**Compact air cylinder, 16 mm bore, 5 mm stroke**

**Who needs it**
- We supply builders of automatic machines. They need a short double-acting air cylinder to clamp, press, latch and eject.
- It must drop into brackets that are already drilled. Yearly volume is 20,000.

**Work**
- Stroke 5 mm, never short.
- At least 85 N of useful push at 6 bar.
- Lifts 6 kg along its axis at 6 bar, pushing or pulling. The machine's own guides take side loads.
- Survives 0.15 J at either end at 10 bar: 1 kg at 540 mm/s or 6 kg at 220 mm/s. No outside stops.

**Conditions**
- Filtered air at 1 to 10 bar, with no oil added. -20 to +80 °C.

**Must fit**
- Mounting faces 40 mm apart, one at each end.
- M4 threads on an 18 x 18 mm pattern at both ends, in the manner of ISO 21287. M3 screws must also pass right through.
- A 9 mm H9 recess for a centring sleeve at the rear, 2 mm deep.
- Two M5 air ports on one side face.
- M6 male rod end with a lock nut.
- 8-series T-slot magnetic switches on the other three sides: slot 6.4 mm wide inside, 5.3 mm at the mouth. They trip at 2.8 mT and slide in from either end. A switch set at one end of the stroke must be off at the other.

**Size and mass**
- Section within 32 x 32 mm.
- Length within 65 mm with the rod in.
- At most 100 g.

**Delivery**
- Ports closed against dirt, opened by hand.
- Type and rating readable on the body.

**Maker**
- A machining and moulding shop for small pneumatic parts.
- Moulds are plain two-part tools without slides.
- Assembly is by hand, with no shimming or adjustment.

---

**Force and impact**

1. **Air drives both directions.** The 16 mm bore has 201 mm², which gives 121 N at 6 bar and 201 N at 10 bar. A return spring that lifts 6 kg needs 59 N and would leave 62 N of push, short of 85 N. An 8 mm rod leaves 151 mm² on its side, so the pull is 90 N at 6 bar. A 6 mm rod would leave the M6 end no shoulder.

2. **The end impact sizes the structure.** If a buffer gives 0.45 mm, it absorbs 0.15 J plus the air's work of 201 N x 0.45 mm = 0.09 J. A linear buffer then peaks at 2 x 0.24 J / 0.45 mm = 1,070 N. Polyurethane stiffens as it is squeezed, so I design for 1,300 N.

**Sharing out 40 mm**

3. **Two 11 mm caps and an 18 mm barrel.** Each cap has a 2.5 mm spigot in the bore. Travel is 5.2 mm, which leaves 0.2 mm for tolerances. That leaves 7.8 mm for the piston.

4. **The piston is two equal halves, back to back.** A one-piece piston with two 2.5 mm seal grooves, four 0.8 mm walls, a 1 mm magnet and two 0.8 mm pads needs 10.8 mm. Instead, each half is an aluminium disc with one polyurethane body moulded round it. That body is lip, guide, buffer and half of the magnet's pocket.

5. **Rubber buffers, not air cushions.** An air cushion needs a spear, its seal and a needle valve in each cap, and the front cap is already full. Each half carries six pads, 70 mm² in all, with about 2 mm of polyurethane between pad face and disc. The lip sits 0.7 mm below the pads, so 0.25 mm remains when they give 0.45 mm.

**Four corners that do two jobs**

6. **Hollow screws hold the caps.** Long tie screws would fill the four corners that must offer M4 threads at both ends, and the slots take the middles of three sides. So each cap has two M7 x 1 screws, tapped M4 inside. The other two corners of the cap are tapped M4 directly. An M3 screw passes all four.

7. **The caps use opposite diagonals.** Each M7 thread is tapped 12 mm deep, and two would not fit end to end in 18 mm. Both caps therefore start as one blank, turned end for end.

8. **The screws also align the slots.** Their 7.0 mm shanks fit 7.1 mm reamed holes. With 0.05 mm of play at a radius of 12.7 mm, a cap can turn 0.23°, so dowels are not needed.

9. **Preload.** 4 N m gives about 4 / (0.2 x 0.007) = 2.9 kN per screw, against 1,300 / 2 = 650 N from the impact. The clamped length is short, so settling and cold take much of it.

**Air that misses the buffers**

10. **One slanted drilling per cap.** A hole running axially from the port must pass inside the O-ring groove, and would then come out under the pads. A 1.5 mm drilling at 45° instead joins the port to a 9.1 mm throat in the middle of the spigot. It leaves 0.7 mm of metal beside the O-ring groove. The pads start at 9.6 mm, outside the throat, and air spreads through the gaps between them. At 540 mm/s the air moves at 0.54 x 201 / 1.77 = 61 m/s in the drilling, which is no throttle.

**Rod, guide and seals**

11. **Rod.** Stainless 303, ground to 7.97 mm. The thread relief is 4.6 mm across and carries 1,300 / 16.6 = 78 MPa. The end is 12 mm long: 2 mm of relief, 3 mm of nut and 7 mm for tooling. The 7 mm flats stop 1.2 mm short of the wiper with the rod in.

12. **Guide.** A polymer bush 6 mm long runs on the rod with 0.06 mm of play. The piston's guide surfaces, 15.85 mm across, are the second support.

13. **Piston clamp.** An M4 x 12 screw pulls both discs against the rod. At 2.2 N m it gives about 2.2 / (0.2 x 0.004) = 2.75 kN. Its smallest seat is 8.9 mm², so it bears about 310 MPa, which calls for 7075-T6 discs. The head projects 2.4 mm past the pads into the rear throat, which is 4 mm deep.

14. **Rod seal.** One polyurethane ring is wiper, pressure lip and static seal. It snaps into an open gland, so there is no retaining ring.

15. **Sensing.** A 14 x 11 x 1 mm magnet runs 2.4 mm inside the slot floors. Barrel and discs are aluminium, so the field gets out. I estimate 5 to 10 mT at a switch, with side lobes under 1.5 mT.

**Making 20,000 a year**

- Barrel: 6063-T6 extrusion with the slots in its section, then fine bored, drilled, tapped and anodised.
- Caps: slugs of one 6061-T6 extrusion, turned, drilled, reamed, tapped and anodised. The front cap's spigot and bush seat are finished in one clamping, so they share an axis.
- Collar screws, 80,000: cold headed from 23MnB4, thread rolled, drilled and tapped, hardened to class 10.9, zinc plated.
- Rod: turned, flats milled, running face ground.
- Discs, 40,000: turned and reamed in one chucking.
- Piston seals and rod seal: polyurethane, injection moulded. Each mould parts on the flat tip of a lip, clear of the sealing edge.
- Port plugs: moulded LDPE with a pull tab. Label: die-cut PET film.
- Bought: bush, magnet, two 14 x 1 O-rings, M4 x 12 screw, M6 lock nut.

There is no cable or board. Valve and flow controls are outside.

**Assembly and service**

1. Press the bush into the front cap from inside. Push the rod seal in from outside. Fit the O-rings.
2. Grease the rod, bush and seal. Pass the rod in from outside, pilot first, so thread and flats never cross the seal.
3. Add the front half, magnet, rear half and piston screw with thread locker, holding the rod by its flats.
4. Grease the bore, lips, guides and O-rings. Slide the front end into the barrel and drive its two screws.
5. Fit the rear cap and its screws, then the label, lock nut and plugs.

The grease is for life. A worn cylinder is replaced whole.

**Check against the brief**

- Stroke: 5.2 mm between unsqueezed buffers at nominal sizes, but "never short" isn't shown yet. The extra 0.2 mm has to cover the tolerances of caps, barrel and piston, which must be set and added up before release.
- Push of 85 N: met by calculation, 121 N less an estimated 9 N of drag.
- Lifting 6 kg: met by calculation, 112 N out and 81 N back against 59 N. Pulling 6 kg upward at 6 bar, it reaches only about 190 mm/s in 5 mm.
- 0.15 J at each end: to be tested. The piston clamp is the weakest point: an estimated 1,045 N remains when cold and settled, against 1,000 N that the impact takes off. Estimates can't vouch for 45 N, so the preload must be measured first, and the screw's torque or seat changed if it falls short. The cap joints keep an estimated 790 N per screw, against 550 N of each screw's 650 N that comes off the joint. Polyurethane also stiffens in the cold, so both sums need the peak force at -20 °C.
- 1 bar: to be tested. The pull is 15 N against an estimated 4 N of drag.
- 10 bar: met by calculation in the barrel, whose thinnest wall under pressure, 1.2 mm beside the M7 threads, sees about 1 x 8 / 1.2 = 7 MPa. The seals are to be tested.
- Oil-free air and -20 to +80 °C: to be tested. The bush loses play when hot and damp; how much is left on the rod has to be worked out.
- Mounting faces, M4 pattern, M3 passage, M5 ports and M6 end with nut: met. The faces are 11 + 18 + 11 = 40 mm apart, the pattern is 18 x 18 mm, and M3 passes the 3.3 mm thread cores.
- Centring recess: met, 9 mm H9 and 2.1 mm deep.
- Switches: slots met on three sides, 6.4 mm inside and 5.3 mm at the mouth; switching to be tested.
- Section within 32 x 32 mm: met, 29 x 29 mm, or 30.2 mm high with plugs.
- Length within 65 mm: met, 56.7 mm, or about 58 mm with the rear plug's tab.
- Mass up to 100 g: met, 86 g.
- Closed ports: met by the plugs, whose 9.3 mm discs cover the M5 ports and whose tabs reach 16 mm for the fingers.
- Readable type and rating: to be tested. The label gives the place, but its print is still to be set.
- Two-part moulds: met. The deepest undercut, 0.4 mm at the rod seal's barb, strips off as the polyurethane is soft.
- No adjustment: no step needs any, provided that the stroke's tolerances fit in their 0.2 mm.

design.py (build123d, millimetres) builds the pieces and their assembly, and ends with product, the parts list, where each made piece names the folder of its shop programs. Its other words: bodies: what moves as one, the first standing still; joins: how the copies of a body hold; joints: a tree, each at 0 in the pose drawn; loose: taken away before the rest moves; stops: copies that meet at the end of a range; order: each copy with the way it comes from, and how far; show: about six seconds of the product at work; part_of: the larger machine; in_place: wound, tied or threaded where it sits; yearly: how many are made in a year; spec: the ratings, loads, sizes and flows of such a product; drives: what moves each axis; tools: tool points with their payload.

FILE: design.py
"""Compact double-acting air cylinder: bore 16, stroke 5, male rod thread, elastic cushions, magnet piston."""

from math import cos, pi, radians, sin, sqrt, tan

from build123d import *


# Main sizes
BORE = 16
STROKE = 5
TRAVEL = STROKE + 0.2  # from buffer to buffer: the stroke is +1/-0, so it is never short
BODY_LENGTH = 35 + STROKE
CAP_SIZE = 29
CAP_THICK = 11
BARREL_LENGTH = BODY_LENGTH - 2 * CAP_THICK
BARREL_WIDTH = 28.2
BARREL_HEIGHT = 28.5
AXIS_HEIGHT = CAP_SIZE / 2

# Outline of the extrusions: flat top and bottom, sides that curve in toward them
CROWN_START = 9
CROWN_R = 12
CORNER_R = 0.6
EDGE_BREAK = 0.2

# T-slots for 8-series proximity switches, in both sides and the bottom; distances from the axis
SLOT_ANGLES = (0, 180, 270)
SLOT_FLOOR = 9.4
SLOT_WIDTH = 6.4
SLOT_MOUTH = 5.3
SLOT_SHOULDER = 12.5
SLOT_LIP = 13.2
SLOT_R = 0.4

# Mounting pattern in the manner of ISO 21287: 18 x 18, M4; every corner takes a screw 17 deep, and an M3 screw passes right through
PATTERN = 18
SCREW_CORNERS = [(-PATTERN / 2, PATTERN / 2), (PATTERN / 2, -PATTERN / 2)]
OPEN_CORNERS = [(-x, y) for x, y in SCREW_CORNERS]
MOUNT_THREAD = 4
MOUNT_PITCH = 0.7
MOUNT_CORE = MOUNT_THREAD - MOUNT_PITCH
MOUNT_CBORE_D = 6
MOUNT_CBORE_DEPTH = 3.5
CENTRING_D = 9  # H9, for a centring sleeve
CENTRING_DEPTH = 2.1
LEAD_IN = 0.3
LEAD_ANGLE = 30  # of the cones that seals and the bush slide over
LEAD_SLOPE = tan(radians(LEAD_ANGLE))
DRILL_POINT = 140

# Collar screws, class 10.9, tapped M4 right through, set to 4 N m with thread locker
SCREW_HEAD_D = 8.7
SCREW_HEAD_R = 0.4
SCREW_SUNK = 0.2
SCREW_CBORE_D = 9.2
SOCKET_AF = 6.1  # twelve points, for a 6 mm ISO 2936 key: 6.02 to 6.14 after plating, as in ISO 4762
SOCKET_MOUTH_D = 7.2
SOCKET_LEAD = 0.4
SOCKET_CLOCK = 15
SOCKET_DEPTH = 3.5
SCREW_HEAD_H = 5.3
SCREW_THREAD = 7  # M7 x 1 leaves a wall of 0.9 between the roots of the two threads
SCREW_PITCH = 1
SCREW_ENGAGED = 10
SCREW_TIP = 0.6
SCREW_NECK_R = 0.2
SCREW_HOLE_D = 7.1  # reamed
SCREW_SHANK_D = SCREW_HOLE_D - 0.1  # fitted: the two shanks are the dowels that clock a cap, within a quarter of a degree
SCREW_SHANK_LENGTH = 3.4
SCREW_CBORE_DEPTH = SCREW_HEAD_H + SCREW_SUNK
SCREW_LENGTH = CAP_THICK - SCREW_CBORE_DEPTH + SCREW_ENGAGED
SCREW_THREAD_LENGTH = SCREW_ENGAGED + SCREW_PITCH / 2
SCREW_BLANK_D = SCREW_THREAD - 0.65 * SCREW_PITCH  # for thread rolling
SCREW_CONE_LENGTH = (SCREW_SHANK_D - SCREW_BLANK_D) / 2 / LEAD_SLOPE

# Inside of the barrel, fine bored to Ra 0.4
BORE_LEAD = 0.5  # its mouth is wider than the free lips
BARREL_TAP_DEPTH = 12
CHANNEL_D = SCREW_THREAD - SCREW_PITCH  # screw channels
CHAMBER_SIZE = (9, 3.2)  # evens the walls under the top face
CHAMBER_AT = 11.1

# Cap spigots with their O-rings 14 x 1, squeezed by a fifth; the land beyond the groove pilots the cap
SPIGOT_D = BORE - 0.06
SPIGOT_LENGTH = 2.5
CAP_LENGTH = CAP_THICK + SPIGOT_LENGTH
ORING_BORE = 14
ORING_CORD = 1
ORING_GROOVE_D = 14.4
ORING_GROOVE_WIDTH = 1.3
ORING_GROOVE_AT = CAP_THICK + 0.3

# Air ports for M5 fittings, and their drillings
PORT_FROM_END = 6
PORT_OFFSET = 2.6
PORT_THREAD = 5
PORT_PITCH = 0.8
PORT_TAP_DEPTH = 5.5
PORT_DRILL_DEPTH = 7
THROAT_D = 9.1  # in the middle of each spigot: the air comes in here, so the face that the buffer strikes is unbroken
REAR_THROAT_DEPTH = 4  # the piston screw stays clear when the buffer gives
FRONT_THROAT_DEPTH = 2.8  # the bush passes the air drilling without touching it
AIR_D = 1.5  # one slanted drilling from the throat to the floor of the port
AIR_AT = 1.6  # where it meets the throat's wall, from the spigot face
AIR_SLANT = 45
AIR_CLOCK = 18  # from the vertical, toward the port
AIR_LENGTH = 6.2  # from the throat's wall

# Rod guide and gland in the front cap, with depths from the front face
BUSH_D = 9  # closed polymer bush 8 x 9 x 6
BUSH_PRESS = 0.05  # the bush is sold this much over its H7 seat
BUSH_PLAY = 0.03  # over the rod's nominal size once it is pressed in, within E10; the free bore is wider by the press
BUSH_LENGTH = 6
BUSH_CHAMFER = 0.2
BUSH_AT = 4.4
WEB_D = 8.2
GLAND_D = 11  # open to the front: the seal is pushed straight in
GLAND_DEPTH = 3.7
GLAND_LEAD = 0.6  # its mouth is wider than the free static lip
CATCH_D = 11.8  # groove for the seal's barb; its rear flank is a ramp
CATCH_AT = 1.1
CATCH_WIDTH = 0.6
CATCH_RAMP = 0.6

# Rod seal, polyurethane of 92 Shore A, at its free size, with depths from the front face
SEAL_PLAY = 0.1  # to the rod between wiper and lip: a store of grease
SEAL_FRONT = 0.7
WIPER_SQUEEZE = 0.25  # keeps the wiper on the rod at 10 bar
WIPER_TIP = 0.4
WIPER_ROOT_D = 9.5
BARB_CREST = 0.4
SEAL_SQUEEZE = 0.2
SEAL_DEPTH = 3.6
SEAL_LIP_ROOT = 2.1
SEAL_LIP_EDGE = 3.3
SEAL_LIP_THICK = 0.45
SEAL_GROOVE_AT = 2.3
SEAL_GROOVE_WIDTH = 0.35

# Piston of two equal halves, with heights from their joint face
PISTON_HALF = (BARREL_LENGTH - 2 * SPIGOT_LENGTH - TRAVEL) / 2  # over the pads
DISC_THICK = 2.3
DISC_D = 13.4
DISC_HOLE_D = 5.2  # H7, on the rod's pilot; small enough to leave the screw's head its seat
DISC_HUB_D = 8.6
DISC_SEAT_D = 8.4
DISC_ROOT_D = 10.2
DISC_ROOT_R = 0.8
DISC_RISE = 1
DISC_RIM = 0.75
MAGNET_D = 14  # gives 5 to 10 mT at a switch in the slots; its side lobes stay under 1.5 mT, half of what trips one
MAGNET_BORE = 11
MAGNET_THICK = 1

# The moulding round each disc, polyurethane of 92 Shore A, at its free size
PAD_HEIGHT = 0.8  # buffer: 70 mm2 of pads on 2 of polyurethane, which gives 0.45 under the rated blow
PAD_COUNT = 6
PAD_BORE = 9.6  # lands outside the throat
PAD_D = 13.8
PAD_GAP = 0.6
PAD_DRAFT = 4
PAD_CIRCLE_R = (PAD_BORE + PAD_D) / 4
PISTON_FACE = PISTON_HALF - PAD_HEIGHT
GUIDE_D = BORE - 0.15
GUIDE_START = 0.3
GUIDE_END = 1.7
LIP_D = BORE + 0.5  # a slender lip that presses with about 8 N until the air loads it
LIP_EDGE = 2.95
LIP_TIP = 3.2
LIP_BEVEL = 0.15  # beyond the sealing edge: rides on the grease and keeps the mould's parting off the edge
LIP_FLAT = 0.3
LIP_GROOVE_D = 14.6
LIP_GROOVE_WIDTH = 0.3
JOINT_BEAD = 0.2  # stands past the joint face and seals the halves to each other
JOINT_BEAD_BORE = 9.4
LINING_SQUEEZE = 0.15  # a side, on the rod's neck
LINING_LAND = (2.6, 2.9)
POCKET_DEPTH = 0.6
POCKET_PLAY = 0.1  # a side, so that the magnet never swells the guide
KNOB_COUNT = 6
KNOB_D = 1
KNOB_HEIGHT = 0.2

# Piston rod
ROD_THREAD = 6  # M6 rod end
ROD_PITCH = 1
ROD_TIP = 0.8
ROD_THREAD_LENGTH = 12
ROD_NOMINAL = 8
ROD_D = ROD_NOMINAL - 0.03  # f8
ROD_STANDOUT = 4.7  # shoulder ahead of the front face, retracted
ROD_RELIEF_D = 4.6
ROD_RELIEF_WIDTH = 2
ROD_RELIEF_R = 0.5  # the blows at both ends of the stroke pass through the relief
ROD_FLATS = 7  # for a 7 mm spanner
ROD_FLATS_LENGTH = 3.5
ROD_NECK_D = 7.5  # the front half of the piston seals on it; a cone leads the rod seal up from it
ROD_NECK_LENGTH = 0.9
ROD_CONE_LENGTH = 0.8
ROD_PILOT_D = DISC_HOLE_D - 0.03  # centres both discs
ROD_PILOT_LENGTH = 2 * DISC_THICK - 0.4  # ends short of the screw's head
ROD_PILOT_BORE = 4.1  # the screw passes the pilot and pulls on the rod itself
ROD_CHAMFER = 0.3
ROD_TAP_DEPTH = 9  # from the clamping face
ROD_DRILL_DEPTH = 11
PISTON_X = BODY_LENGTH / 2 - CAP_LENGTH - PISTON_HALF
ROD_SHOULDER = PISTON_X - DISC_THICK + BODY_LENGTH / 2 + ROD_STANDOUT
ROD_LENGTH = ROD_SHOULDER + ROD_THREAD_LENGTH

# Piston screw ISO 4762 M4 x 12, set to 2.2 N m with thread locker, and lock nut ISO 4035 M6
BOLT_THREAD = 4
BOLT_PITCH = 0.7
BOLT_LENGTH = 12
BOLT_HEAD_D = 7
BOLT_HEAD_H = 4
BOLT_KEY = 3
BOLT_KEY_DEPTH = 2.2
BOLT_CHAMFER = 0.4
NUT_AF = 10
NUT_THICK = 3

# Port plugs
PLUG_D = 9.3
PLUG_THICK = 1.2
PLUG_DISH_D = 6.5
PLUG_DIMPLE_D = 3
PLUG_DIMPLE_DEPTH = 0.4
PLUG_PIP_D = 1
PLUG_STEM_D = PORT_THREAD - PORT_PITCH  # fills the core of the M5 thread
PLUG_STEM_LENGTH = 3.5
PLUG_STEM_BORE = 2.4
PLUG_FIN_COUNT = 4  # soft fins that the crests of the thread bite into
PLUG_FIN_WIDTH = 0.5
PLUG_FIN_LAND = 1.5
PLUG_DRAFT = 1
PLUG_LIFT = 12
TAB_WIDTH = 5.4
TAB_REACH = 16
TAB_THICK = 0.8  # the thinnest wall that the mould fills
TAB_UNDERSIDE = 0.2
RIB_COUNT = 3
RIB_PITCH = 1
RIB_WIDTH = 0.7
RIB_HEIGHT = 0.2
RIB_FIRST = 13
FRONT_TAB_ANGLE = 65
REAR_TAB_ANGLE = -73

# Label, without its print
LABEL_SIZE = (11, 15)
LABEL_THICK = 0.1
LABEL_R = 0.8
LABEL_X = 3.3

DOWN = (Align.CENTER, Align.CENTER, Align.MAX)
UP = (Align.CENTER, Align.CENTER, Align.MIN)


def point_length(d):
    """Length of a drill's point."""
    return d / 2 / tan(radians(DRILL_POINT / 2))


def outline(width, height):
    """Section of an extrusion with its three switch slots; +y is the port face."""
    rise = height / 2 - CROWN_START
    top = width / 2 - CROWN_R + sqrt(CROWN_R**2 - rise**2)
    with BuildSketch() as section:
        with BuildLine():
            Line((top, height / 2), (0, height / 2))
            RadiusArc((top, height / 2), (width / 2, CROWN_START), CROWN_R)
            Line((width / 2, CROWN_START), (width / 2, 0))
            mirror(about=Plane.XZ)
            mirror(about=Plane.YZ)
        make_face()
        fillet([v for v in section.vertices() if abs(v.Y) > CROWN_START + 1 and abs(v.X) > 1], CORNER_R)
        side = [(SLOT_FLOOR, SLOT_WIDTH / 2), (SLOT_SHOULDER, SLOT_WIDTH / 2), (SLOT_LIP, SLOT_MOUTH / 2), (CAP_SIZE, SLOT_MOUTH / 2)]
        for angle in SLOT_ANGLES:
            Polygon(*side[::-1], *[(x, -y) for x, y in side], align=None, rotation=angle, mode=Mode.SUBTRACT)
        fillet([v for v in section.vertices() if 1 < min(abs(v.X), abs(v.Y)) < SLOT_WIDTH], SLOT_R)
    return section.sketch


def barrel_section(bore, channel):
    """The barrel's extrusion: bore, four screw channels and a chamber."""
    with BuildSketch() as section:
        add(outline(BARREL_WIDTH, BARREL_HEIGHT))
        Circle(bore / 2, mode=Mode.SUBTRACT)
        with Locations(*SCREW_CORNERS, *OPEN_CORNERS):
            Circle(channel / 2, mode=Mode.SUBTRACT)
        with Locations((0, CHAMBER_AT)):
            SlotOverall(*CHAMBER_SIZE, mode=Mode.SUBTRACT)
    return section.sketch


def drilling(d, depth, thread=0, thread_depth=0, lead_in=0):
    """The room of a blind hole from z = 0 down, with the drill's point, its thread and its countersink."""
    with BuildPart() as hole:
        Cylinder(d / 2, depth, align=DOWN)
        with Locations((0, 0, -depth)):
            Cone(0, d / 2, point_length(d), align=DOWN)
        if thread:
            Cylinder(thread / 2, thread_depth, align=DOWN)
        if lead_in:
            Cone(thread / 2, thread / 2 + lead_in, lead_in, align=DOWN)
    return hole.part


def air_drilling():
    """Where the air drilling starts, in the plane of the spigot face, its direction and its length."""
    slant, outward = radians(AIR_SLANT), Vector(sin(radians(AIR_CLOCK)), cos(radians(AIR_CLOCK)), 0)
    start = outward * (THROAT_D / 2 - AIR_AT * tan(slant)) - Vector(0, 0, CAP_LENGTH)
    return start, outward * sin(slant) + Vector(0, 0, cos(slant)), AIR_AT / cos(slant) + AIR_LENGTH


def socket_points():
    """Corners of the twelve-point socket: two hexagons, 30 degrees apart."""
    radii = (SOCKET_AF / 2 / cos(radians(30)), SOCKET_AF / 2 / cos(radians(15)))
    return [(radii[k % 2] * cos(radians(15 * k)), radii[k % 2] * sin(radians(15 * k))) for k in range(24)]


def make_barrel():
    """Bore along z, the rear end at +z."""
    with BuildPart() as barrel:
        extrude(barrel_section(BORE, CHANNEL_D), amount=BARREL_LENGTH / 2, both=True)
        for end in (Plane.XY, Plane.XY.rotated((0, 180, 0))):
            with Locations(end.offset(BARREL_LENGTH / 2)):
                Cone(BORE / 2, BORE / 2 + BORE_LEAD * LEAD_SLOPE, BORE_LEAD, align=DOWN, mode=Mode.SUBTRACT)
                with Locations(*SCREW_CORNERS):
                    Cylinder(SCREW_THREAD / 2, BARREL_TAP_DEPTH, align=DOWN, mode=Mode.SUBTRACT)
                    Cone(SCREW_THREAD / 2, SCREW_THREAD / 2 + EDGE_BREAK, EDGE_BREAK, align=DOWN, mode=Mode.SUBTRACT)
    return barrel.part


def cap_blank(throat_depth):
    """What both caps share. The outer face is z = 0, the spigot points to -z, the port to +y."""
    with BuildPart() as cap:
        extrude(outline(CAP_SIZE, CAP_SIZE), amount=CAP_THICK, dir=(0, 0, -1))
        chamfer(cap.edges().group_by(Axis.Z)[0] + cap.edges().group_by(Axis.Z)[-1], EDGE_BREAK)

        # Spigot with its O-ring groove
        Cylinder(SPIGOT_D / 2, CAP_LENGTH, align=DOWN)
        chamfer(cap.edges().group_by(Axis.Z)[0], LEAD_IN)
        with BuildSketch(Plane.XY.offset(-ORING_GROOVE_AT)):
            Circle(BORE / 2)
            Circle(ORING_GROOVE_D / 2, mode=Mode.SUBTRACT)
        extrude(amount=-ORING_GROOVE_WIDTH, mode=Mode.SUBTRACT)

        # Two corners take the collar screws, two are tapped for mounting
        corners = ((SCREW_CORNERS, SCREW_HOLE_D, SCREW_CBORE_D, SCREW_CBORE_DEPTH), (OPEN_CORNERS, MOUNT_THREAD, MOUNT_CBORE_D, MOUNT_CBORE_DEPTH))
        for places, hole_d, cbore_d, cbore_depth in corners:
            with Locations(*places):
                CounterBoreHole(hole_d / 2, cbore_d / 2, cbore_depth)
                Cone(cbore_d / 2, cbore_d / 2 + LEAD_IN, LEAD_IN, align=DOWN, mode=Mode.SUBTRACT)
        with Locations(*[(x, y, -SCREW_CBORE_DEPTH) for x, y in SCREW_CORNERS]):
            Cone(SCREW_HOLE_D / 2, SCREW_HOLE_D / 2 + SCREW_NECK_R, SCREW_NECK_R, align=DOWN, mode=Mode.SUBTRACT)

        # Throat, port, and the air drilling between them
        with Locations((0, 0, -CAP_LENGTH)):
            Cylinder(THROAT_D / 2, throat_depth, align=UP, mode=Mode.SUBTRACT)
            Cone(THROAT_D / 2 + LEAD_IN * LEAD_SLOPE, THROAT_D / 2, LEAD_IN, align=UP, mode=Mode.SUBTRACT)
        with Locations(Plane((PORT_OFFSET, CAP_SIZE / 2, -PORT_FROM_END), z_dir=(0, 1, 0))):
            add(drilling(PORT_THREAD - PORT_PITCH, PORT_DRILL_DEPTH, PORT_THREAD, PORT_TAP_DEPTH, LEAD_IN), mode=Mode.SUBTRACT)
        start, way, length = air_drilling()
        with Locations(Plane(start, z_dir=-way)):
            add(drilling(AIR_D, length), mode=Mode.SUBTRACT)
    return cap.part


def make_rear_cap():
    with BuildPart() as cap:
        add(cap_blank(REAR_THROAT_DEPTH))
        Cylinder(CENTRING_D / 2, CENTRING_DEPTH, align=DOWN, mode=Mode.SUBTRACT)
        Cone(CENTRING_D / 2, CENTRING_D / 2 + LEAD_IN, LEAD_IN, align=DOWN, mode=Mode.SUBTRACT)
    return cap.part


def make_front_cap():
    with BuildPart() as cap:
        add(cap_blank(FRONT_THROAT_DEPTH))
        Hole(WEB_D / 2)

        # Gland for the rod seal: entry cone, catch groove and its ramp
        Cylinder(GLAND_D / 2, GLAND_DEPTH, align=DOWN, mode=Mode.SUBTRACT)
        Cone(GLAND_D / 2, GLAND_D / 2 + GLAND_LEAD * LEAD_SLOPE, GLAND_LEAD, align=DOWN, mode=Mode.SUBTRACT)
        with Locations((0, 0, -CATCH_AT)):
            Cylinder(CATCH_D / 2, CATCH_WIDTH, align=DOWN, mode=Mode.SUBTRACT)
        with Locations((0, 0, -CATCH_AT - CATCH_WIDTH)):
            Cone(GLAND_D / 2, CATCH_D / 2, CATCH_RAMP, align=DOWN, mode=Mode.SUBTRACT)

        # Seat for the bush, H7, closed all round
        with Locations((0, 0, -BUSH_AT)):
            Cylinder(BUSH_D / 2, CAP_LENGTH - BUSH_AT, align=DOWN, mode=Mode.SUBTRACT)
        with Locations((0, 0, FRONT_THROAT_DEPTH - CAP_LENGTH)):
            Cone(THROAT_D / 2, BUSH_D / 2, LEAD_IN, align=UP, mode=Mode.SUBTRACT)
    return cap.part


def make_collar_screw():
    """Hollow screw, M7 outside and M4 inside. The head bears on z = 0."""
    with BuildPart() as screw:
        Cylinder(SCREW_HEAD_D / 2, SCREW_HEAD_H, align=UP)
        fillet(screw.edges().sort_by(Axis.Z)[-1], SCREW_HEAD_R)
        Cylinder(SCREW_SHANK_D / 2, SCREW_SHANK_LENGTH, align=DOWN)
        fillet(screw.edges().filter_by(GeomType.CIRCLE).group_by(Axis.Z)[1].sort_by(SortBy.RADIUS)[0], SCREW_NECK_R)
        with Locations((0, 0, -SCREW_SHANK_LENGTH)):
            Cone(SCREW_BLANK_D / 2, SCREW_SHANK_D / 2, SCREW_CONE_LENGTH, align=DOWN)
        Cylinder(SCREW_BLANK_D / 2, SCREW_LENGTH, align=DOWN)
        with Locations((0, 0, -SCREW_LENGTH)):
            Cylinder(SCREW_THREAD / 2, SCREW_THREAD_LENGTH, align=UP)
        chamfer(screw.edges().sort_by(Axis.Z)[0], SCREW_TIP)
        with BuildSketch(Plane.XY.offset(SCREW_HEAD_H)):
            Polygon(*socket_points(), align=None)
        extrude(amount=-SOCKET_DEPTH, mode=Mode.SUBTRACT)
        with Locations((0, 0, SCREW_HEAD_H)):
            Cone(SOCKET_AF / 2, SOCKET_MOUTH_D / 2, SOCKET_LEAD, align=DOWN, mode=Mode.SUBTRACT)
        Hole(MOUNT_THREAD / 2)
        with Locations((0, 0, SCREW_HEAD_H - SOCKET_DEPTH)):
            Cone(MOUNT_THREAD / 2, MOUNT_THREAD / 2 + EDGE_BREAK, EDGE_BREAK, align=DOWN, mode=Mode.SUBTRACT)
    return screw.part


def make_piston_rod():
    """The piston sits on the pilot and is clamped on z = 0; the threaded end points to +z."""
    with BuildPart() as rod:
        with BuildSketch(Plane.XZ) as section:
            Polygon(
                (0, -ROD_PILOT_LENGTH),
                (ROD_PILOT_D / 2 - ROD_CHAMFER * LEAD_SLOPE, -ROD_PILOT_LENGTH),
                (ROD_PILOT_D / 2, ROD_CHAMFER - ROD_PILOT_LENGTH),
                (ROD_PILOT_D / 2, 0),
                (ROD_NECK_D / 2 - ROD_CHAMFER * LEAD_SLOPE, 0),
                (ROD_NECK_D / 2, ROD_CHAMFER),
                (ROD_NECK_D / 2, ROD_NECK_LENGTH),
                (ROD_D / 2, ROD_NECK_LENGTH + ROD_CONE_LENGTH),
                (ROD_D / 2, ROD_SHOULDER - ROD_CHAMFER),
                (ROD_D / 2 - ROD_CHAMFER, ROD_SHOULDER),
                (ROD_RELIEF_D / 2, ROD_SHOULDER),
                (ROD_RELIEF_D / 2, ROD_SHOULDER + ROD_RELIEF_WIDTH),
                (ROD_THREAD / 2, ROD_SHOULDER + ROD_RELIEF_WIDTH),
                (ROD_THREAD / 2, ROD_LENGTH - ROD_TIP),
                (ROD_THREAD / 2 - ROD_TIP, ROD_LENGTH),
                (0, ROD_LENGTH),
                align=None,
            )
            fillet(section.vertices().sort_by_distance((ROD_RELIEF_D / 2, ROD_SHOULDER + ROD_RELIEF_WIDTH / 2, 0))[:2], ROD_RELIEF_R)
        revolve(axis=Axis.Z)

        # Spanner flats
        with BuildSketch(Plane.XY.offset(ROD_SHOULDER)):
            Circle(ROD_NOMINAL)
            Rectangle(2 * ROD_NOMINAL, ROD_FLATS, mode=Mode.SUBTRACT)
        extrude(amount=-ROD_FLATS_LENGTH, mode=Mode.SUBTRACT)

        # Thread for the piston screw
        with Locations(Plane.XY.reverse()):
            add(drilling(BOLT_THREAD - BOLT_PITCH, ROD_DRILL_DEPTH, BOLT_THREAD, ROD_TAP_DEPTH), mode=Mode.SUBTRACT)
        Cylinder(ROD_PILOT_BORE / 2, ROD_PILOT_LENGTH, align=DOWN, mode=Mode.SUBTRACT)
    return rod.part


def make_piston_disc():
    """Carrier of one piston half: a hub on z = 0 and a tapered brim under the buffer. It is not magnetic, so the field gets out."""
    with BuildPart() as disc:
        with BuildSketch(Plane.XZ) as section:
            Polygon(
                (0, 0),
                (DISC_HUB_D / 2, 0),
                (DISC_ROOT_D / 2, DISC_RISE),
                (DISC_D / 2, DISC_RISE),
                (DISC_D / 2, DISC_RISE + DISC_RIM),
                (DISC_SEAT_D / 2, DISC_THICK),
                (0, DISC_THICK),
                align=None,
            )
            fillet(section.vertices().sort_by_distance((DISC_ROOT_D / 2, DISC_RISE, 0))[0], DISC_ROOT_R)
        revolve(axis=Axis.Z)
        with Locations(Plane.XY.offset(DISC_THICK), Plane.XY.reverse()):
            CounterSinkHole(DISC_HOLE_D / 2, DISC_HOLE_D / 2 + EDGE_BREAK, counter_sink_angle=90)
    return disc.part


def piston_seal_body():
    """The moulding of one piston half before the disc's room is taken out."""
    neck, guide, lip = ROD_NECK_D / 2, GUIDE_D / 2, LIP_D / 2
    flare = PAD_HEIGHT * tan(radians(PAD_DRAFT))
    with BuildPart() as body:
        with BuildSketch(Plane.XZ):
            Polygon(
                (JOINT_BEAD_BORE / 2, -JOINT_BEAD),  # joint bead
                (MAGNET_BORE / 2 - POCKET_PLAY, -JOINT_BEAD),
                (MAGNET_BORE / 2 - POCKET_PLAY, POCKET_DEPTH),  # magnet pocket
                (MAGNET_D / 2 + POCKET_PLAY, POCKET_DEPTH),
                (MAGNET_D / 2 + POCKET_PLAY, 0),
                (guide - EDGE_BREAK, 0),
                (guide, GUIDE_START),  # guide surface
                (guide, GUIDE_END),
                (lip, LIP_EDGE),  # sealing lip
                (lip - LIP_BEVEL, LIP_TIP),
                (lip - LIP_BEVEL - LIP_FLAT, LIP_TIP),
                ((LIP_GROOVE_D + LIP_GROOVE_WIDTH) / 2, GUIDE_END),
                ((LIP_GROOVE_D - LIP_GROOVE_WIDTH) / 2, GUIDE_END),
                (PAD_D / 2 + flare, PISTON_FACE),
                (PAD_D / 2, PISTON_HALF),  # buffer
                (PAD_BORE / 2, PISTON_HALF),
                (PAD_BORE / 2 - flare, PISTON_FACE),
                (neck + LINING_SQUEEZE, PISTON_FACE),
                (neck - LINING_SQUEEZE, LINING_LAND[1]),  # lining that seals on the rod's neck
                (neck - LINING_SQUEEZE, LINING_LAND[0]),
                (neck + POCKET_PLAY, DISC_THICK),
                (neck + POCKET_PLAY, DISC_RISE),
                (JOINT_BEAD_BORE / 2, DISC_RISE),
                align=None,
            )
        revolve(axis=Axis.Z)

        # Gaps that part the buffer into pads and let the air through
        for k in range(PAD_COUNT):
            with BuildSketch(Plane.YZ.rotated((0, 0, 360 / PAD_COUNT * (k + 0.5)))):
                with Locations((0, PISTON_HALF)):
                    Trapezoid(PAD_GAP, PAD_HEIGHT, 90 - PAD_DRAFT, rotation=180, align=(Align.CENTER, Align.MIN))
            extrude(amount=LIP_GROOVE_D / 2, mode=Mode.SUBTRACT)

        # Knobs that grip the magnet
        with Locations((0, 0, POCKET_DEPTH)):
            with PolarLocations((MAGNET_D + MAGNET_BORE) / 4, KNOB_COUNT):
                Cylinder(KNOB_D / 2, KNOB_HEIGHT, align=DOWN)
    return body.part


def make_piston_seal():
    with BuildPart() as seal:
        add(piston_seal_body())
        add(make_piston_disc(), mode=Mode.SUBTRACT)
    return seal.part


def rod_seal_profile():
    """Wiper at the front face (z = 0), a barb that snaps into the gland's groove, and two lips that face the air."""
    rod, wall = ROD_NOMINAL / 2, GLAND_D / 2
    middle = (rod + wall) / 2
    return [
        (rod - WIPER_SQUEEZE, 0),  # wiper
        (rod - WIPER_SQUEEZE + WIPER_TIP, 0),
        (WIPER_ROOT_D / 2, -SEAL_FRONT),
        (wall, -SEAL_FRONT),  # collar that keeps the section from tipping
        (wall, -CATCH_AT),
        (CATCH_D / 2, -CATCH_AT),  # barb
        (CATCH_D / 2, -CATCH_AT - BARB_CREST),
        (wall, -SEAL_LIP_ROOT),
        (wall + SEAL_SQUEEZE, -SEAL_LIP_EDGE),  # static lip
        (wall + SEAL_SQUEEZE - LIP_BEVEL, -SEAL_DEPTH),
        (wall + SEAL_SQUEEZE - SEAL_LIP_THICK, -SEAL_DEPTH),
        (middle + SEAL_GROOVE_WIDTH / 2, -SEAL_GROOVE_AT),
        (middle - SEAL_GROOVE_WIDTH / 2, -SEAL_GROOVE_AT),
        (rod - SEAL_SQUEEZE + SEAL_LIP_THICK, -SEAL_LIP_EDGE - LIP_BEVEL),
        (rod - SEAL_SQUEEZE, -SEAL_LIP_EDGE),  # pressure lip
        (rod + SEAL_PLAY, -SEAL_LIP_ROOT),
        (rod + SEAL_PLAY, -CATCH_AT),
    ]


def make_rod_seal():
    with BuildPart() as seal:
        with BuildSketch(Plane.XZ):
            Polygon(*rod_seal_profile(), align=None)
        revolve(axis=Axis.Z)
    return seal.part


def make_port_plug():
    """The disc lies on z = 0, the pull tab points to +x."""
    lean = tan(radians(PLUG_DRAFT))
    with BuildPart() as plug:
        with BuildSketch(Plane.XZ):
            Polygon(
                (0, 0),
                (PLUG_STEM_BORE / 2, 0),
                (PLUG_STEM_BORE / 2 + PLUG_STEM_LENGTH * lean, -PLUG_STEM_LENGTH),
                (PLUG_STEM_D / 2 - LEAD_IN, -PLUG_STEM_LENGTH),
                (PLUG_STEM_D / 2 - PLUG_STEM_LENGTH * lean, -PLUG_STEM_LENGTH + 2 * LEAD_IN),
                (PLUG_STEM_D / 2, 0),
                (PLUG_D / 2, 0),
                (PLUG_D / 2, PLUG_THICK - EDGE_BREAK),
                (PLUG_D / 2 - EDGE_BREAK, PLUG_THICK),
                (PLUG_DISH_D / 2, PLUG_THICK),
                (PLUG_DIMPLE_D / 2, PLUG_THICK - PLUG_DIMPLE_DEPTH / 2),
                (PLUG_DIMPLE_D / 2 - LEAD_IN, PLUG_THICK - PLUG_DIMPLE_DEPTH),
                (PLUG_PIP_D / 2 + EDGE_BREAK, PLUG_THICK - PLUG_DIMPLE_DEPTH),
                (PLUG_PIP_D / 2, PLUG_THICK),
                (0, PLUG_THICK),
                align=None,
            )
        revolve(axis=Axis.Z)

        # Fins on the stem, with a long lead-in
        root, tip = (PLUG_STEM_D + PLUG_STEM_BORE) / 4, 2 * LEAD_IN - PLUG_STEM_LENGTH
        for k in range(PLUG_FIN_COUNT):
            with BuildSketch(Plane.XZ.rotated((0, 0, 360 / PLUG_FIN_COUNT * k))):
                Polygon((root, 0), (root, tip), (PLUG_STEM_D / 2 - EDGE_BREAK, tip), (PORT_THREAD / 2, -PLUG_FIN_LAND), (PORT_THREAD / 2, 0), align=None)
            extrude(amount=PLUG_FIN_WIDTH / 2, both=True)

        # Pull tab
        with BuildSketch(Plane.XY.offset(TAB_UNDERSIDE)) as tab:
            with Locations((PLUG_DISH_D / 2, 0)):
                Rectangle(TAB_REACH - PLUG_DISH_D / 2, TAB_WIDTH, align=(Align.MIN, Align.CENTER))
            fillet(tab.vertices().group_by(Axis.X)[-1], LEAD_IN)
        extrude(amount=TAB_THICK)

        # Grip ribs, above and below
        with BuildSketch(Plane.XZ):
            for k in range(RIB_COUNT):
                with Locations((RIB_FIRST + k * RIB_PITCH, TAB_UNDERSIDE + TAB_THICK)):
                    Trapezoid(RIB_WIDTH, RIB_HEIGHT, 45, align=(Align.CENTER, Align.MIN))
                with Locations((RIB_FIRST + k * RIB_PITCH, TAB_UNDERSIDE)):
                    Trapezoid(RIB_WIDTH, RIB_HEIGHT, 45, rotation=180, align=(Align.CENTER, Align.MIN))
        extrude(amount=TAB_WIDTH / 2, both=True)
    return plug.part


def make_label():
    with BuildPart() as label:
        with BuildSketch():
            RectangleRounded(*LABEL_SIZE, LABEL_R)
        extrude(amount=LABEL_THICK)
    return label.part


def make_rod_bush():
    with BuildPart() as bush:
        Cylinder((BUSH_D + BUSH_PRESS) / 2, BUSH_LENGTH, align=DOWN)
        chamfer(bush.edges().sort_by(Axis.Z)[-1], BUSH_CHAMFER)
        Hole((ROD_NOMINAL + BUSH_PLAY + BUSH_PRESS) / 2)
    return bush.part


def make_ring_magnet():
    with BuildPart() as magnet:
        Cylinder(MAGNET_D / 2, MAGNET_THICK)
        Hole(MAGNET_BORE / 2)
    return magnet.part


def make_o_ring():
    with BuildPart() as ring:
        Torus((ORING_BORE + ORING_CORD) / 2, ORING_CORD / 2)
    return ring.part


def make_piston_screw():
    with BuildPart() as screw:
        Cylinder(BOLT_HEAD_D / 2, BOLT_HEAD_H, align=UP)
        Cylinder(BOLT_THREAD / 2, BOLT_LENGTH, align=DOWN)
        chamfer([screw.edges().sort_by(Axis.Z)[k] for k in (0, -1)], BOLT_CHAMFER)
        with BuildSketch(Plane.XY.offset(BOLT_HEAD_H)):
            RegularPolygon(BOLT_KEY / 2, 6, major_radius=False)
        extrude(amount=-BOLT_KEY_DEPTH, mode=Mode.SUBTRACT)
    return screw.part


def make_lock_nut():
    with BuildPart() as nut:
        with BuildSketch():
            RegularPolygon(NUT_AF / 2, 6, major_radius=False)
            Circle(ROD_THREAD / 2, mode=Mode.SUBTRACT)
        extrude(amount=NUT_THICK)
        flats, rise = NUT_AF / 2, NUT_THICK / 2
        with BuildSketch(Plane.XZ):
            Polygon((0, 0), (flats, 0), (flats + rise / tan(radians(30)), rise), (flats, NUT_THICK), (0, NUT_THICK), align=None)
        revolve(axis=Axis.Z, mode=Mode.INTERSECT)
    return nut.part


def rearward(x):
    """On the bore's axis at x: the piece's z points to the rear, its y up."""
    return Location(Plane((x, 0, AXIS_HEIGHT), x_dir=(0, 1, 0), z_dir=(1, 0, 0)))


def forward(x):
    """On the bore's axis at x: the piece's z points along the rod, its y up."""
    return Location(Plane((x, 0, AXIS_HEIGHT), x_dir=(0, -1, 0), z_dir=(-1, 0, 0)))


REAR, FRONT = rearward(BODY_LENGTH / 2), forward(-BODY_LENGTH / 2)
ROD_END_X = PISTON_X - DISC_THICK
ROD_TIP_X = ROD_END_X - ROD_LENGTH
REAR_PORT = (BODY_LENGTH / 2 - PORT_FROM_END, PORT_OFFSET, CAP_SIZE)
FRONT_PORT = (PORT_FROM_END - BODY_LENGTH / 2, -PORT_OFFSET, CAP_SIZE)

if __name__ == "__main__":
    collar_screw, o_ring, plug = make_collar_screw(), make_o_ring(), make_port_plug()
    disc, piston_seal = make_piston_disc(), make_piston_seal()
    assembly = Compound(children=[
        rearward(0) * make_barrel(),  # Barrel-1
        FRONT * make_front_cap(),  # Front cap-1
        REAR * make_rear_cap(),  # Rear cap-1
        *[end * Location((x, y, -SCREW_CBORE_DEPTH), (0, 0, SOCKET_CLOCK)) * collar_screw for end in (FRONT, REAR) for x, y in SCREW_CORNERS],  # Collar screw
        *[end * Location((0, 0, -ORING_GROOVE_AT - ORING_GROOVE_WIDTH / 2)) * o_ring for end in (FRONT, REAR)],  # O-ring
        FRONT * Location((0, 0, -BUSH_AT)) * make_rod_bush(),  # Rod bush-1
        FRONT * make_rod_seal(),  # Rod seal-1
        forward(ROD_END_X) * make_piston_rod(),  # Piston rod-1
        *[side(PISTON_X) * disc for side in (forward, rearward)],  # Piston disc
        *[side(PISTON_X) * piston_seal for side in (forward, rearward)],  # Piston seal
        rearward(PISTON_X) * make_ring_magnet(),  # Ring magnet-1
        rearward(PISTON_X + DISC_THICK) * make_piston_screw(),  # Piston screw-1
        forward(ROD_END_X - ROD_SHOULDER - ROD_RELIEF_WIDTH) * make_lock_nut(),  # Lock nut-1
        Location(FRONT_PORT, (0, 0, FRONT_TAB_ANGLE)) * plug,  # Port plug-1
        Location(REAR_PORT, (0, 0, REAR_TAB_ANGLE)) * plug,  # Port plug-2
        Location((LABEL_X, 0, AXIS_HEIGHT + BARREL_HEIGHT / 2)) * make_label(),  # Label-1
    ])

RATED_BAR, PEAK_BAR = 6, 10
IMPACT_FORCE = 1300  # 0.15 J into a buffer at 10 bar, with the air's work
RATED_FORCE, PEAK_FORCE = (round(pi * BORE**2 / 4 * bar / 10) for bar in (RATED_BAR, PEAK_BAR))


def thread(male, d, pitch, start, end):
    return {"male": male, "d": d, "pitch": pitch, "from": list(start), "to": list(end)}


CAP_THREADS = [
    thread(False, PORT_THREAD, PORT_PITCH, (PORT_OFFSET, CAP_SIZE / 2, -PORT_FROM_END), (PORT_OFFSET, CAP_SIZE / 2 - PORT_TAP_DEPTH, -PORT_FROM_END)),
    *[thread(False, MOUNT_THREAD, MOUNT_PITCH, (x, y, -MOUNT_CBORE_DEPTH), (x, y, -CAP_THICK)) for x, y in OPEN_CORNERS],
]
BARREL_THREADS = [
    thread(False, SCREW_THREAD, SCREW_PITCH, (way * x, y, way * BARREL_LENGTH / 2), (way * x, y, way * (BARREL_LENGTH / 2 - BARREL_TAP_DEPTH)))
    for way in (1, -1) for x, y in SCREW_CORNERS
]

product = {
    "name": "Compact double-acting air cylinder, bore 16, stroke 5",
    "yearly": 20000,
    "pieces": {
        "Barrel": {"folder": "barrel", "material": "aluminium 6063-T6", "finish": "anodised aluminium", "threads": BARREL_THREADS},
        "Front cap": {"folder": "front_cap", "material": "aluminium 6061-T6", "finish": "anodised aluminium", "threads": CAP_THREADS},
        "Rear cap": {"folder": "rear_cap", "material": "aluminium 6061-T6", "finish": "anodised aluminium", "threads": CAP_THREADS},
        "Collar screw": {"folder": "collar_screw", "material": "bolt steel 23MnB4", "finish": "zinc steel",
                         "threads": [thread(True, SCREW_THREAD, SCREW_PITCH, (0, 0, SCREW_THREAD_LENGTH - SCREW_LENGTH), (0, 0, -SCREW_LENGTH))]},
        "Piston rod": {"folder": "piston_rod", "material": "stainless steel 303", "finish": "stainless steel"},
        "Piston disc": {"folder": "piston_disc", "material": "aluminium 7075-T6", "finish": "aluminium"},
        "Piston seal": {"folder": "piston_seal", "material": "TPU", "finish": "#c8923a plastic"},
        "Rod seal": {"folder": "rod_seal", "material": "TPU", "finish": "black plastic"},
        "Port plug": {"folder": "port_plug", "material": "LDPE", "finish": "#e6e8de translucent plastic"},
        "Label": {"folder": "label", "material": "PET", "finish": "clear"},
        "Rod bush": {"bought": "plain bearing bush 8 x 9 x 6, self-lubricating polymer composite, bore E10 after pressing into H7", "material": "PA6", "finish": "dark grey plastic", "grams": 0.12},
        "Ring magnet": {"bought": "ring magnet 14 x 11 x 1, polymer-bonded neodymium, 0.68 T, axially magnetised", "finish": "black plastic", "grams": 0.35},
        "O-ring": {"bought": "ORING 14x1", "material": "rubber NBR"},  # drawn round at its free size, like the lips
        "Piston screw": {"bought": "ISO4762 M4x12"},
        "Lock nut": {"bought": "ISO4035 M6"},
    },
    "bodies": {
        "housing": ["Barrel-1"],
        "rod": ["Piston rod-1", "Piston disc-1", "Piston disc-2", "Piston seal-1", "Piston seal-2", "Ring magnet-1", "Piston screw-1", "Lock nut-1"],
        "front plug": ["Port plug-1"],
        "rear plug": ["Port plug-2"],
    },
    "joins": [
        ["Rod bush-1", "Front cap-1", "press"],
        ["Rod seal-1", "Front cap-1", "snap"],
        ["Piston seal-1", "Piston disc-1", "overmould"],
        ["Piston seal-2", "Piston disc-2", "overmould"],
        ["Label-1", "Barrel-1", "glue"],
        ["Piston screw-1", "Piston rod-1", "glue"],  # thread locker
        *[[f"Collar screw-{k}", "Barrel-1", "glue"] for k in range(1, 5)],  # thread locker
    ],
    # The rod is driven along the bore and is free to turn in it
    "joints": [
        {"name": "rod", "type": "turn-slide", "on": "housing", "moves": "rod", "at": [PISTON_X, 0, AXIS_HEIGHT], "axis": [-1, 0, 0], "range": [0, TRAVEL]},
        {"name": "front plug", "type": "slide", "on": "housing", "moves": "front plug", "at": FRONT_PORT, "axis": [0, 0, 1], "range": [0, PLUG_LIFT], "loose": True},
        {"name": "rear plug", "type": "slide", "on": "housing", "moves": "rear plug", "at": REAR_PORT, "axis": [0, 0, 1], "range": [0, PLUG_LIFT], "loose": True},
    ],
    "stops": [
        {"joint": "rod.slide", "at": 0, "between": ["Piston seal-2", "Rear cap-1"]},
        {"joint": "rod.slide", "at": TRAVEL, "between": ["Piston seal-1", "Front cap-1"]},
    ],
    # Supply: air at 1 to 10 bar from an outside 5/2 valve, through the two M5 ports; there is no cable, board or brake
    # The 0.15 J buffers allow 540 mm/s with 1 kg and 220 mm/s with 6 kg, set by outside flow controls
    "drives": [{"joint": "rod.slide", "by": ["Barrel-1", "Piston seal-2"], "rated": RATED_FORCE, "peak": PEAK_FORCE, "speed": 540, "brake": False}],
    # The payload is lifted or pushed along the axis; an outside guide takes side loads
    "tools": [{"on": "Piston rod-1", "at": [ROD_TIP_X, 0, AXIS_HEIGHT], "payload_kg": 6}],
    # Greased for life with 0.1 g of lithium-soap grease NLGI 2 that suits polyurethane and nitrile, so the air needs no oil; the seals drag about 4 N at 1 bar
    "order": [
        {"group": "front half", "steps": [{"put": ["Piston disc-1"]}, {"put": ["Piston seal-1"], "in_place": "poured"}]},
        {"group": "rear half", "steps": [{"put": ["Piston disc-2"]}, {"put": ["Piston seal-2"], "in_place": "poured"}]},
        {"group": "front end", "steps": [
            {"put": ["Front cap-1"]},
            {"put": ["Rod bush-1"], "from": [1, 0, 0], "travel": 15},
            {"put": ["Rod seal-1"], "from": [-1, 0, 0], "travel": 10},
            {"put": ["O-ring-1"], "from": [1, 0, 0], "travel": 10},
            # Grease the rod, the bush and the store between wiper and lip; the rod goes in pilot first, so its thread and flats never pass the seal
            {"put": ["Piston rod-1"], "from": [-1, 0, 0], "travel": 30},
            {"put": ["@front half"], "from": [1, 0, 0], "travel": 10},
            {"put": ["Ring magnet-1"], "from": [1, 0, 0], "travel": 10},
            {"put": ["@rear half"], "from": [1, 0, 0], "travel": 10},
            {"put": ["Piston screw-1"], "from": [1, 0, 0], "travel": 20},
        ]},
        {"group": "rear end", "steps": [
            {"put": ["Rear cap-1"]},
            {"put": ["O-ring-2"], "from": [-1, 0, 0], "travel": 10},
        ]},
        {"put": ["Barrel-1"]},
        # Grease the bore, both O-rings, the piston's lips and the guides between them
        {"put": ["@front end"], "from": [-1, 0, 0], "travel": 25},
        {"put": ["Collar screw-1", "Collar screw-2"], "from": [-1, 0, 0], "travel": 30},
        {"put": ["@rear end"], "from": [1, 0, 0], "travel": 15},
        {"put": ["Collar screw-3", "Collar screw-4"], "from": [1, 0, 0], "travel": 30},
        {"put": ["Label-1"], "from": [0, 0, 1], "travel": 10},
        {"put": ["Lock nut-1"], "from": [-1, 0, 0], "travel": 15},
        {"put": ["Port plug-1", "Port plug-2"], "from": [0, 0, 1], "travel": 10},
    ],
    "show": [
        {"move": {"front plug": PLUG_LIFT, "rear plug": PLUG_LIFT}, "seconds": 1},
        {"move": {"rod.slide": TRAVEL}, "seconds": 0.6},
        {"move": {"rod.slide": 0}, "seconds": 0.6},
        {"move": {"rod.slide": TRAVEL}, "seconds": 0.6},
        {"move": {"rod.turn": 180}, "seconds": 1.2},
        {"move": {"rod.slide": 0}, "seconds": 0.6},
        {"move": {"rod.slide": TRAVEL}, "seconds": 0.6},
        {"move": {"rod.slide": 0}, "seconds": 0.6},
    ],
    "part_of": "automatic machine",
    "spec": {
        "size": [BODY_LENGTH + ROD_STANDOUT + ROD_THREAD_LENGTH, CAP_SIZE, None],
        "grams": 86,
        "mates": [["Front cap-1", "M5"], ["Rear cap-1", "M5"], ["Piston rod-1", "M6"], ["Collar screw-3", "M4"], ["Rear cap-1", "holes 18"], ["Front cap-1", "holes 18"]],
        "work": [{"drive": "rod.slide", "by": "fluid", "out": "rod.slide", "travel": STROKE, "newtons": 85, "rated": RATED_FORCE}],
        "loads": [
            {"in": "Barrel-1", "bar": PEAK_BAR},
            *[{"on": "Piston rod-1", "newtons": IMPACT_FORCE, "way": [way, 0, 0], "at": [ROD_TIP_X, 0, AXIS_HEIGHT]} for way in (1, -1)],
        ],
        "flows": [
            {"of": "air", "bar": PEAK_BAR, "in": [*REAR_PORT[:2], CAP_SIZE - PORT_TAP_DEPTH], "out": [BODY_LENGTH / 2 - CAP_LENGTH - 1, 0, AXIS_HEIGHT + PAD_CIRCLE_R], "open": {"rod.slide": TRAVEL}, "bore": AIR_D},
            {"of": "air", "bar": PEAK_BAR, "in": [*FRONT_PORT[:2], CAP_SIZE - PORT_TAP_DEPTH], "out": [CAP_LENGTH + 1 - BODY_LENGTH / 2, 0, AXIS_HEIGHT + PAD_CIRCLE_R], "open": {"rod.slide": 0}, "bore": AIR_D},
        ],
    },
}
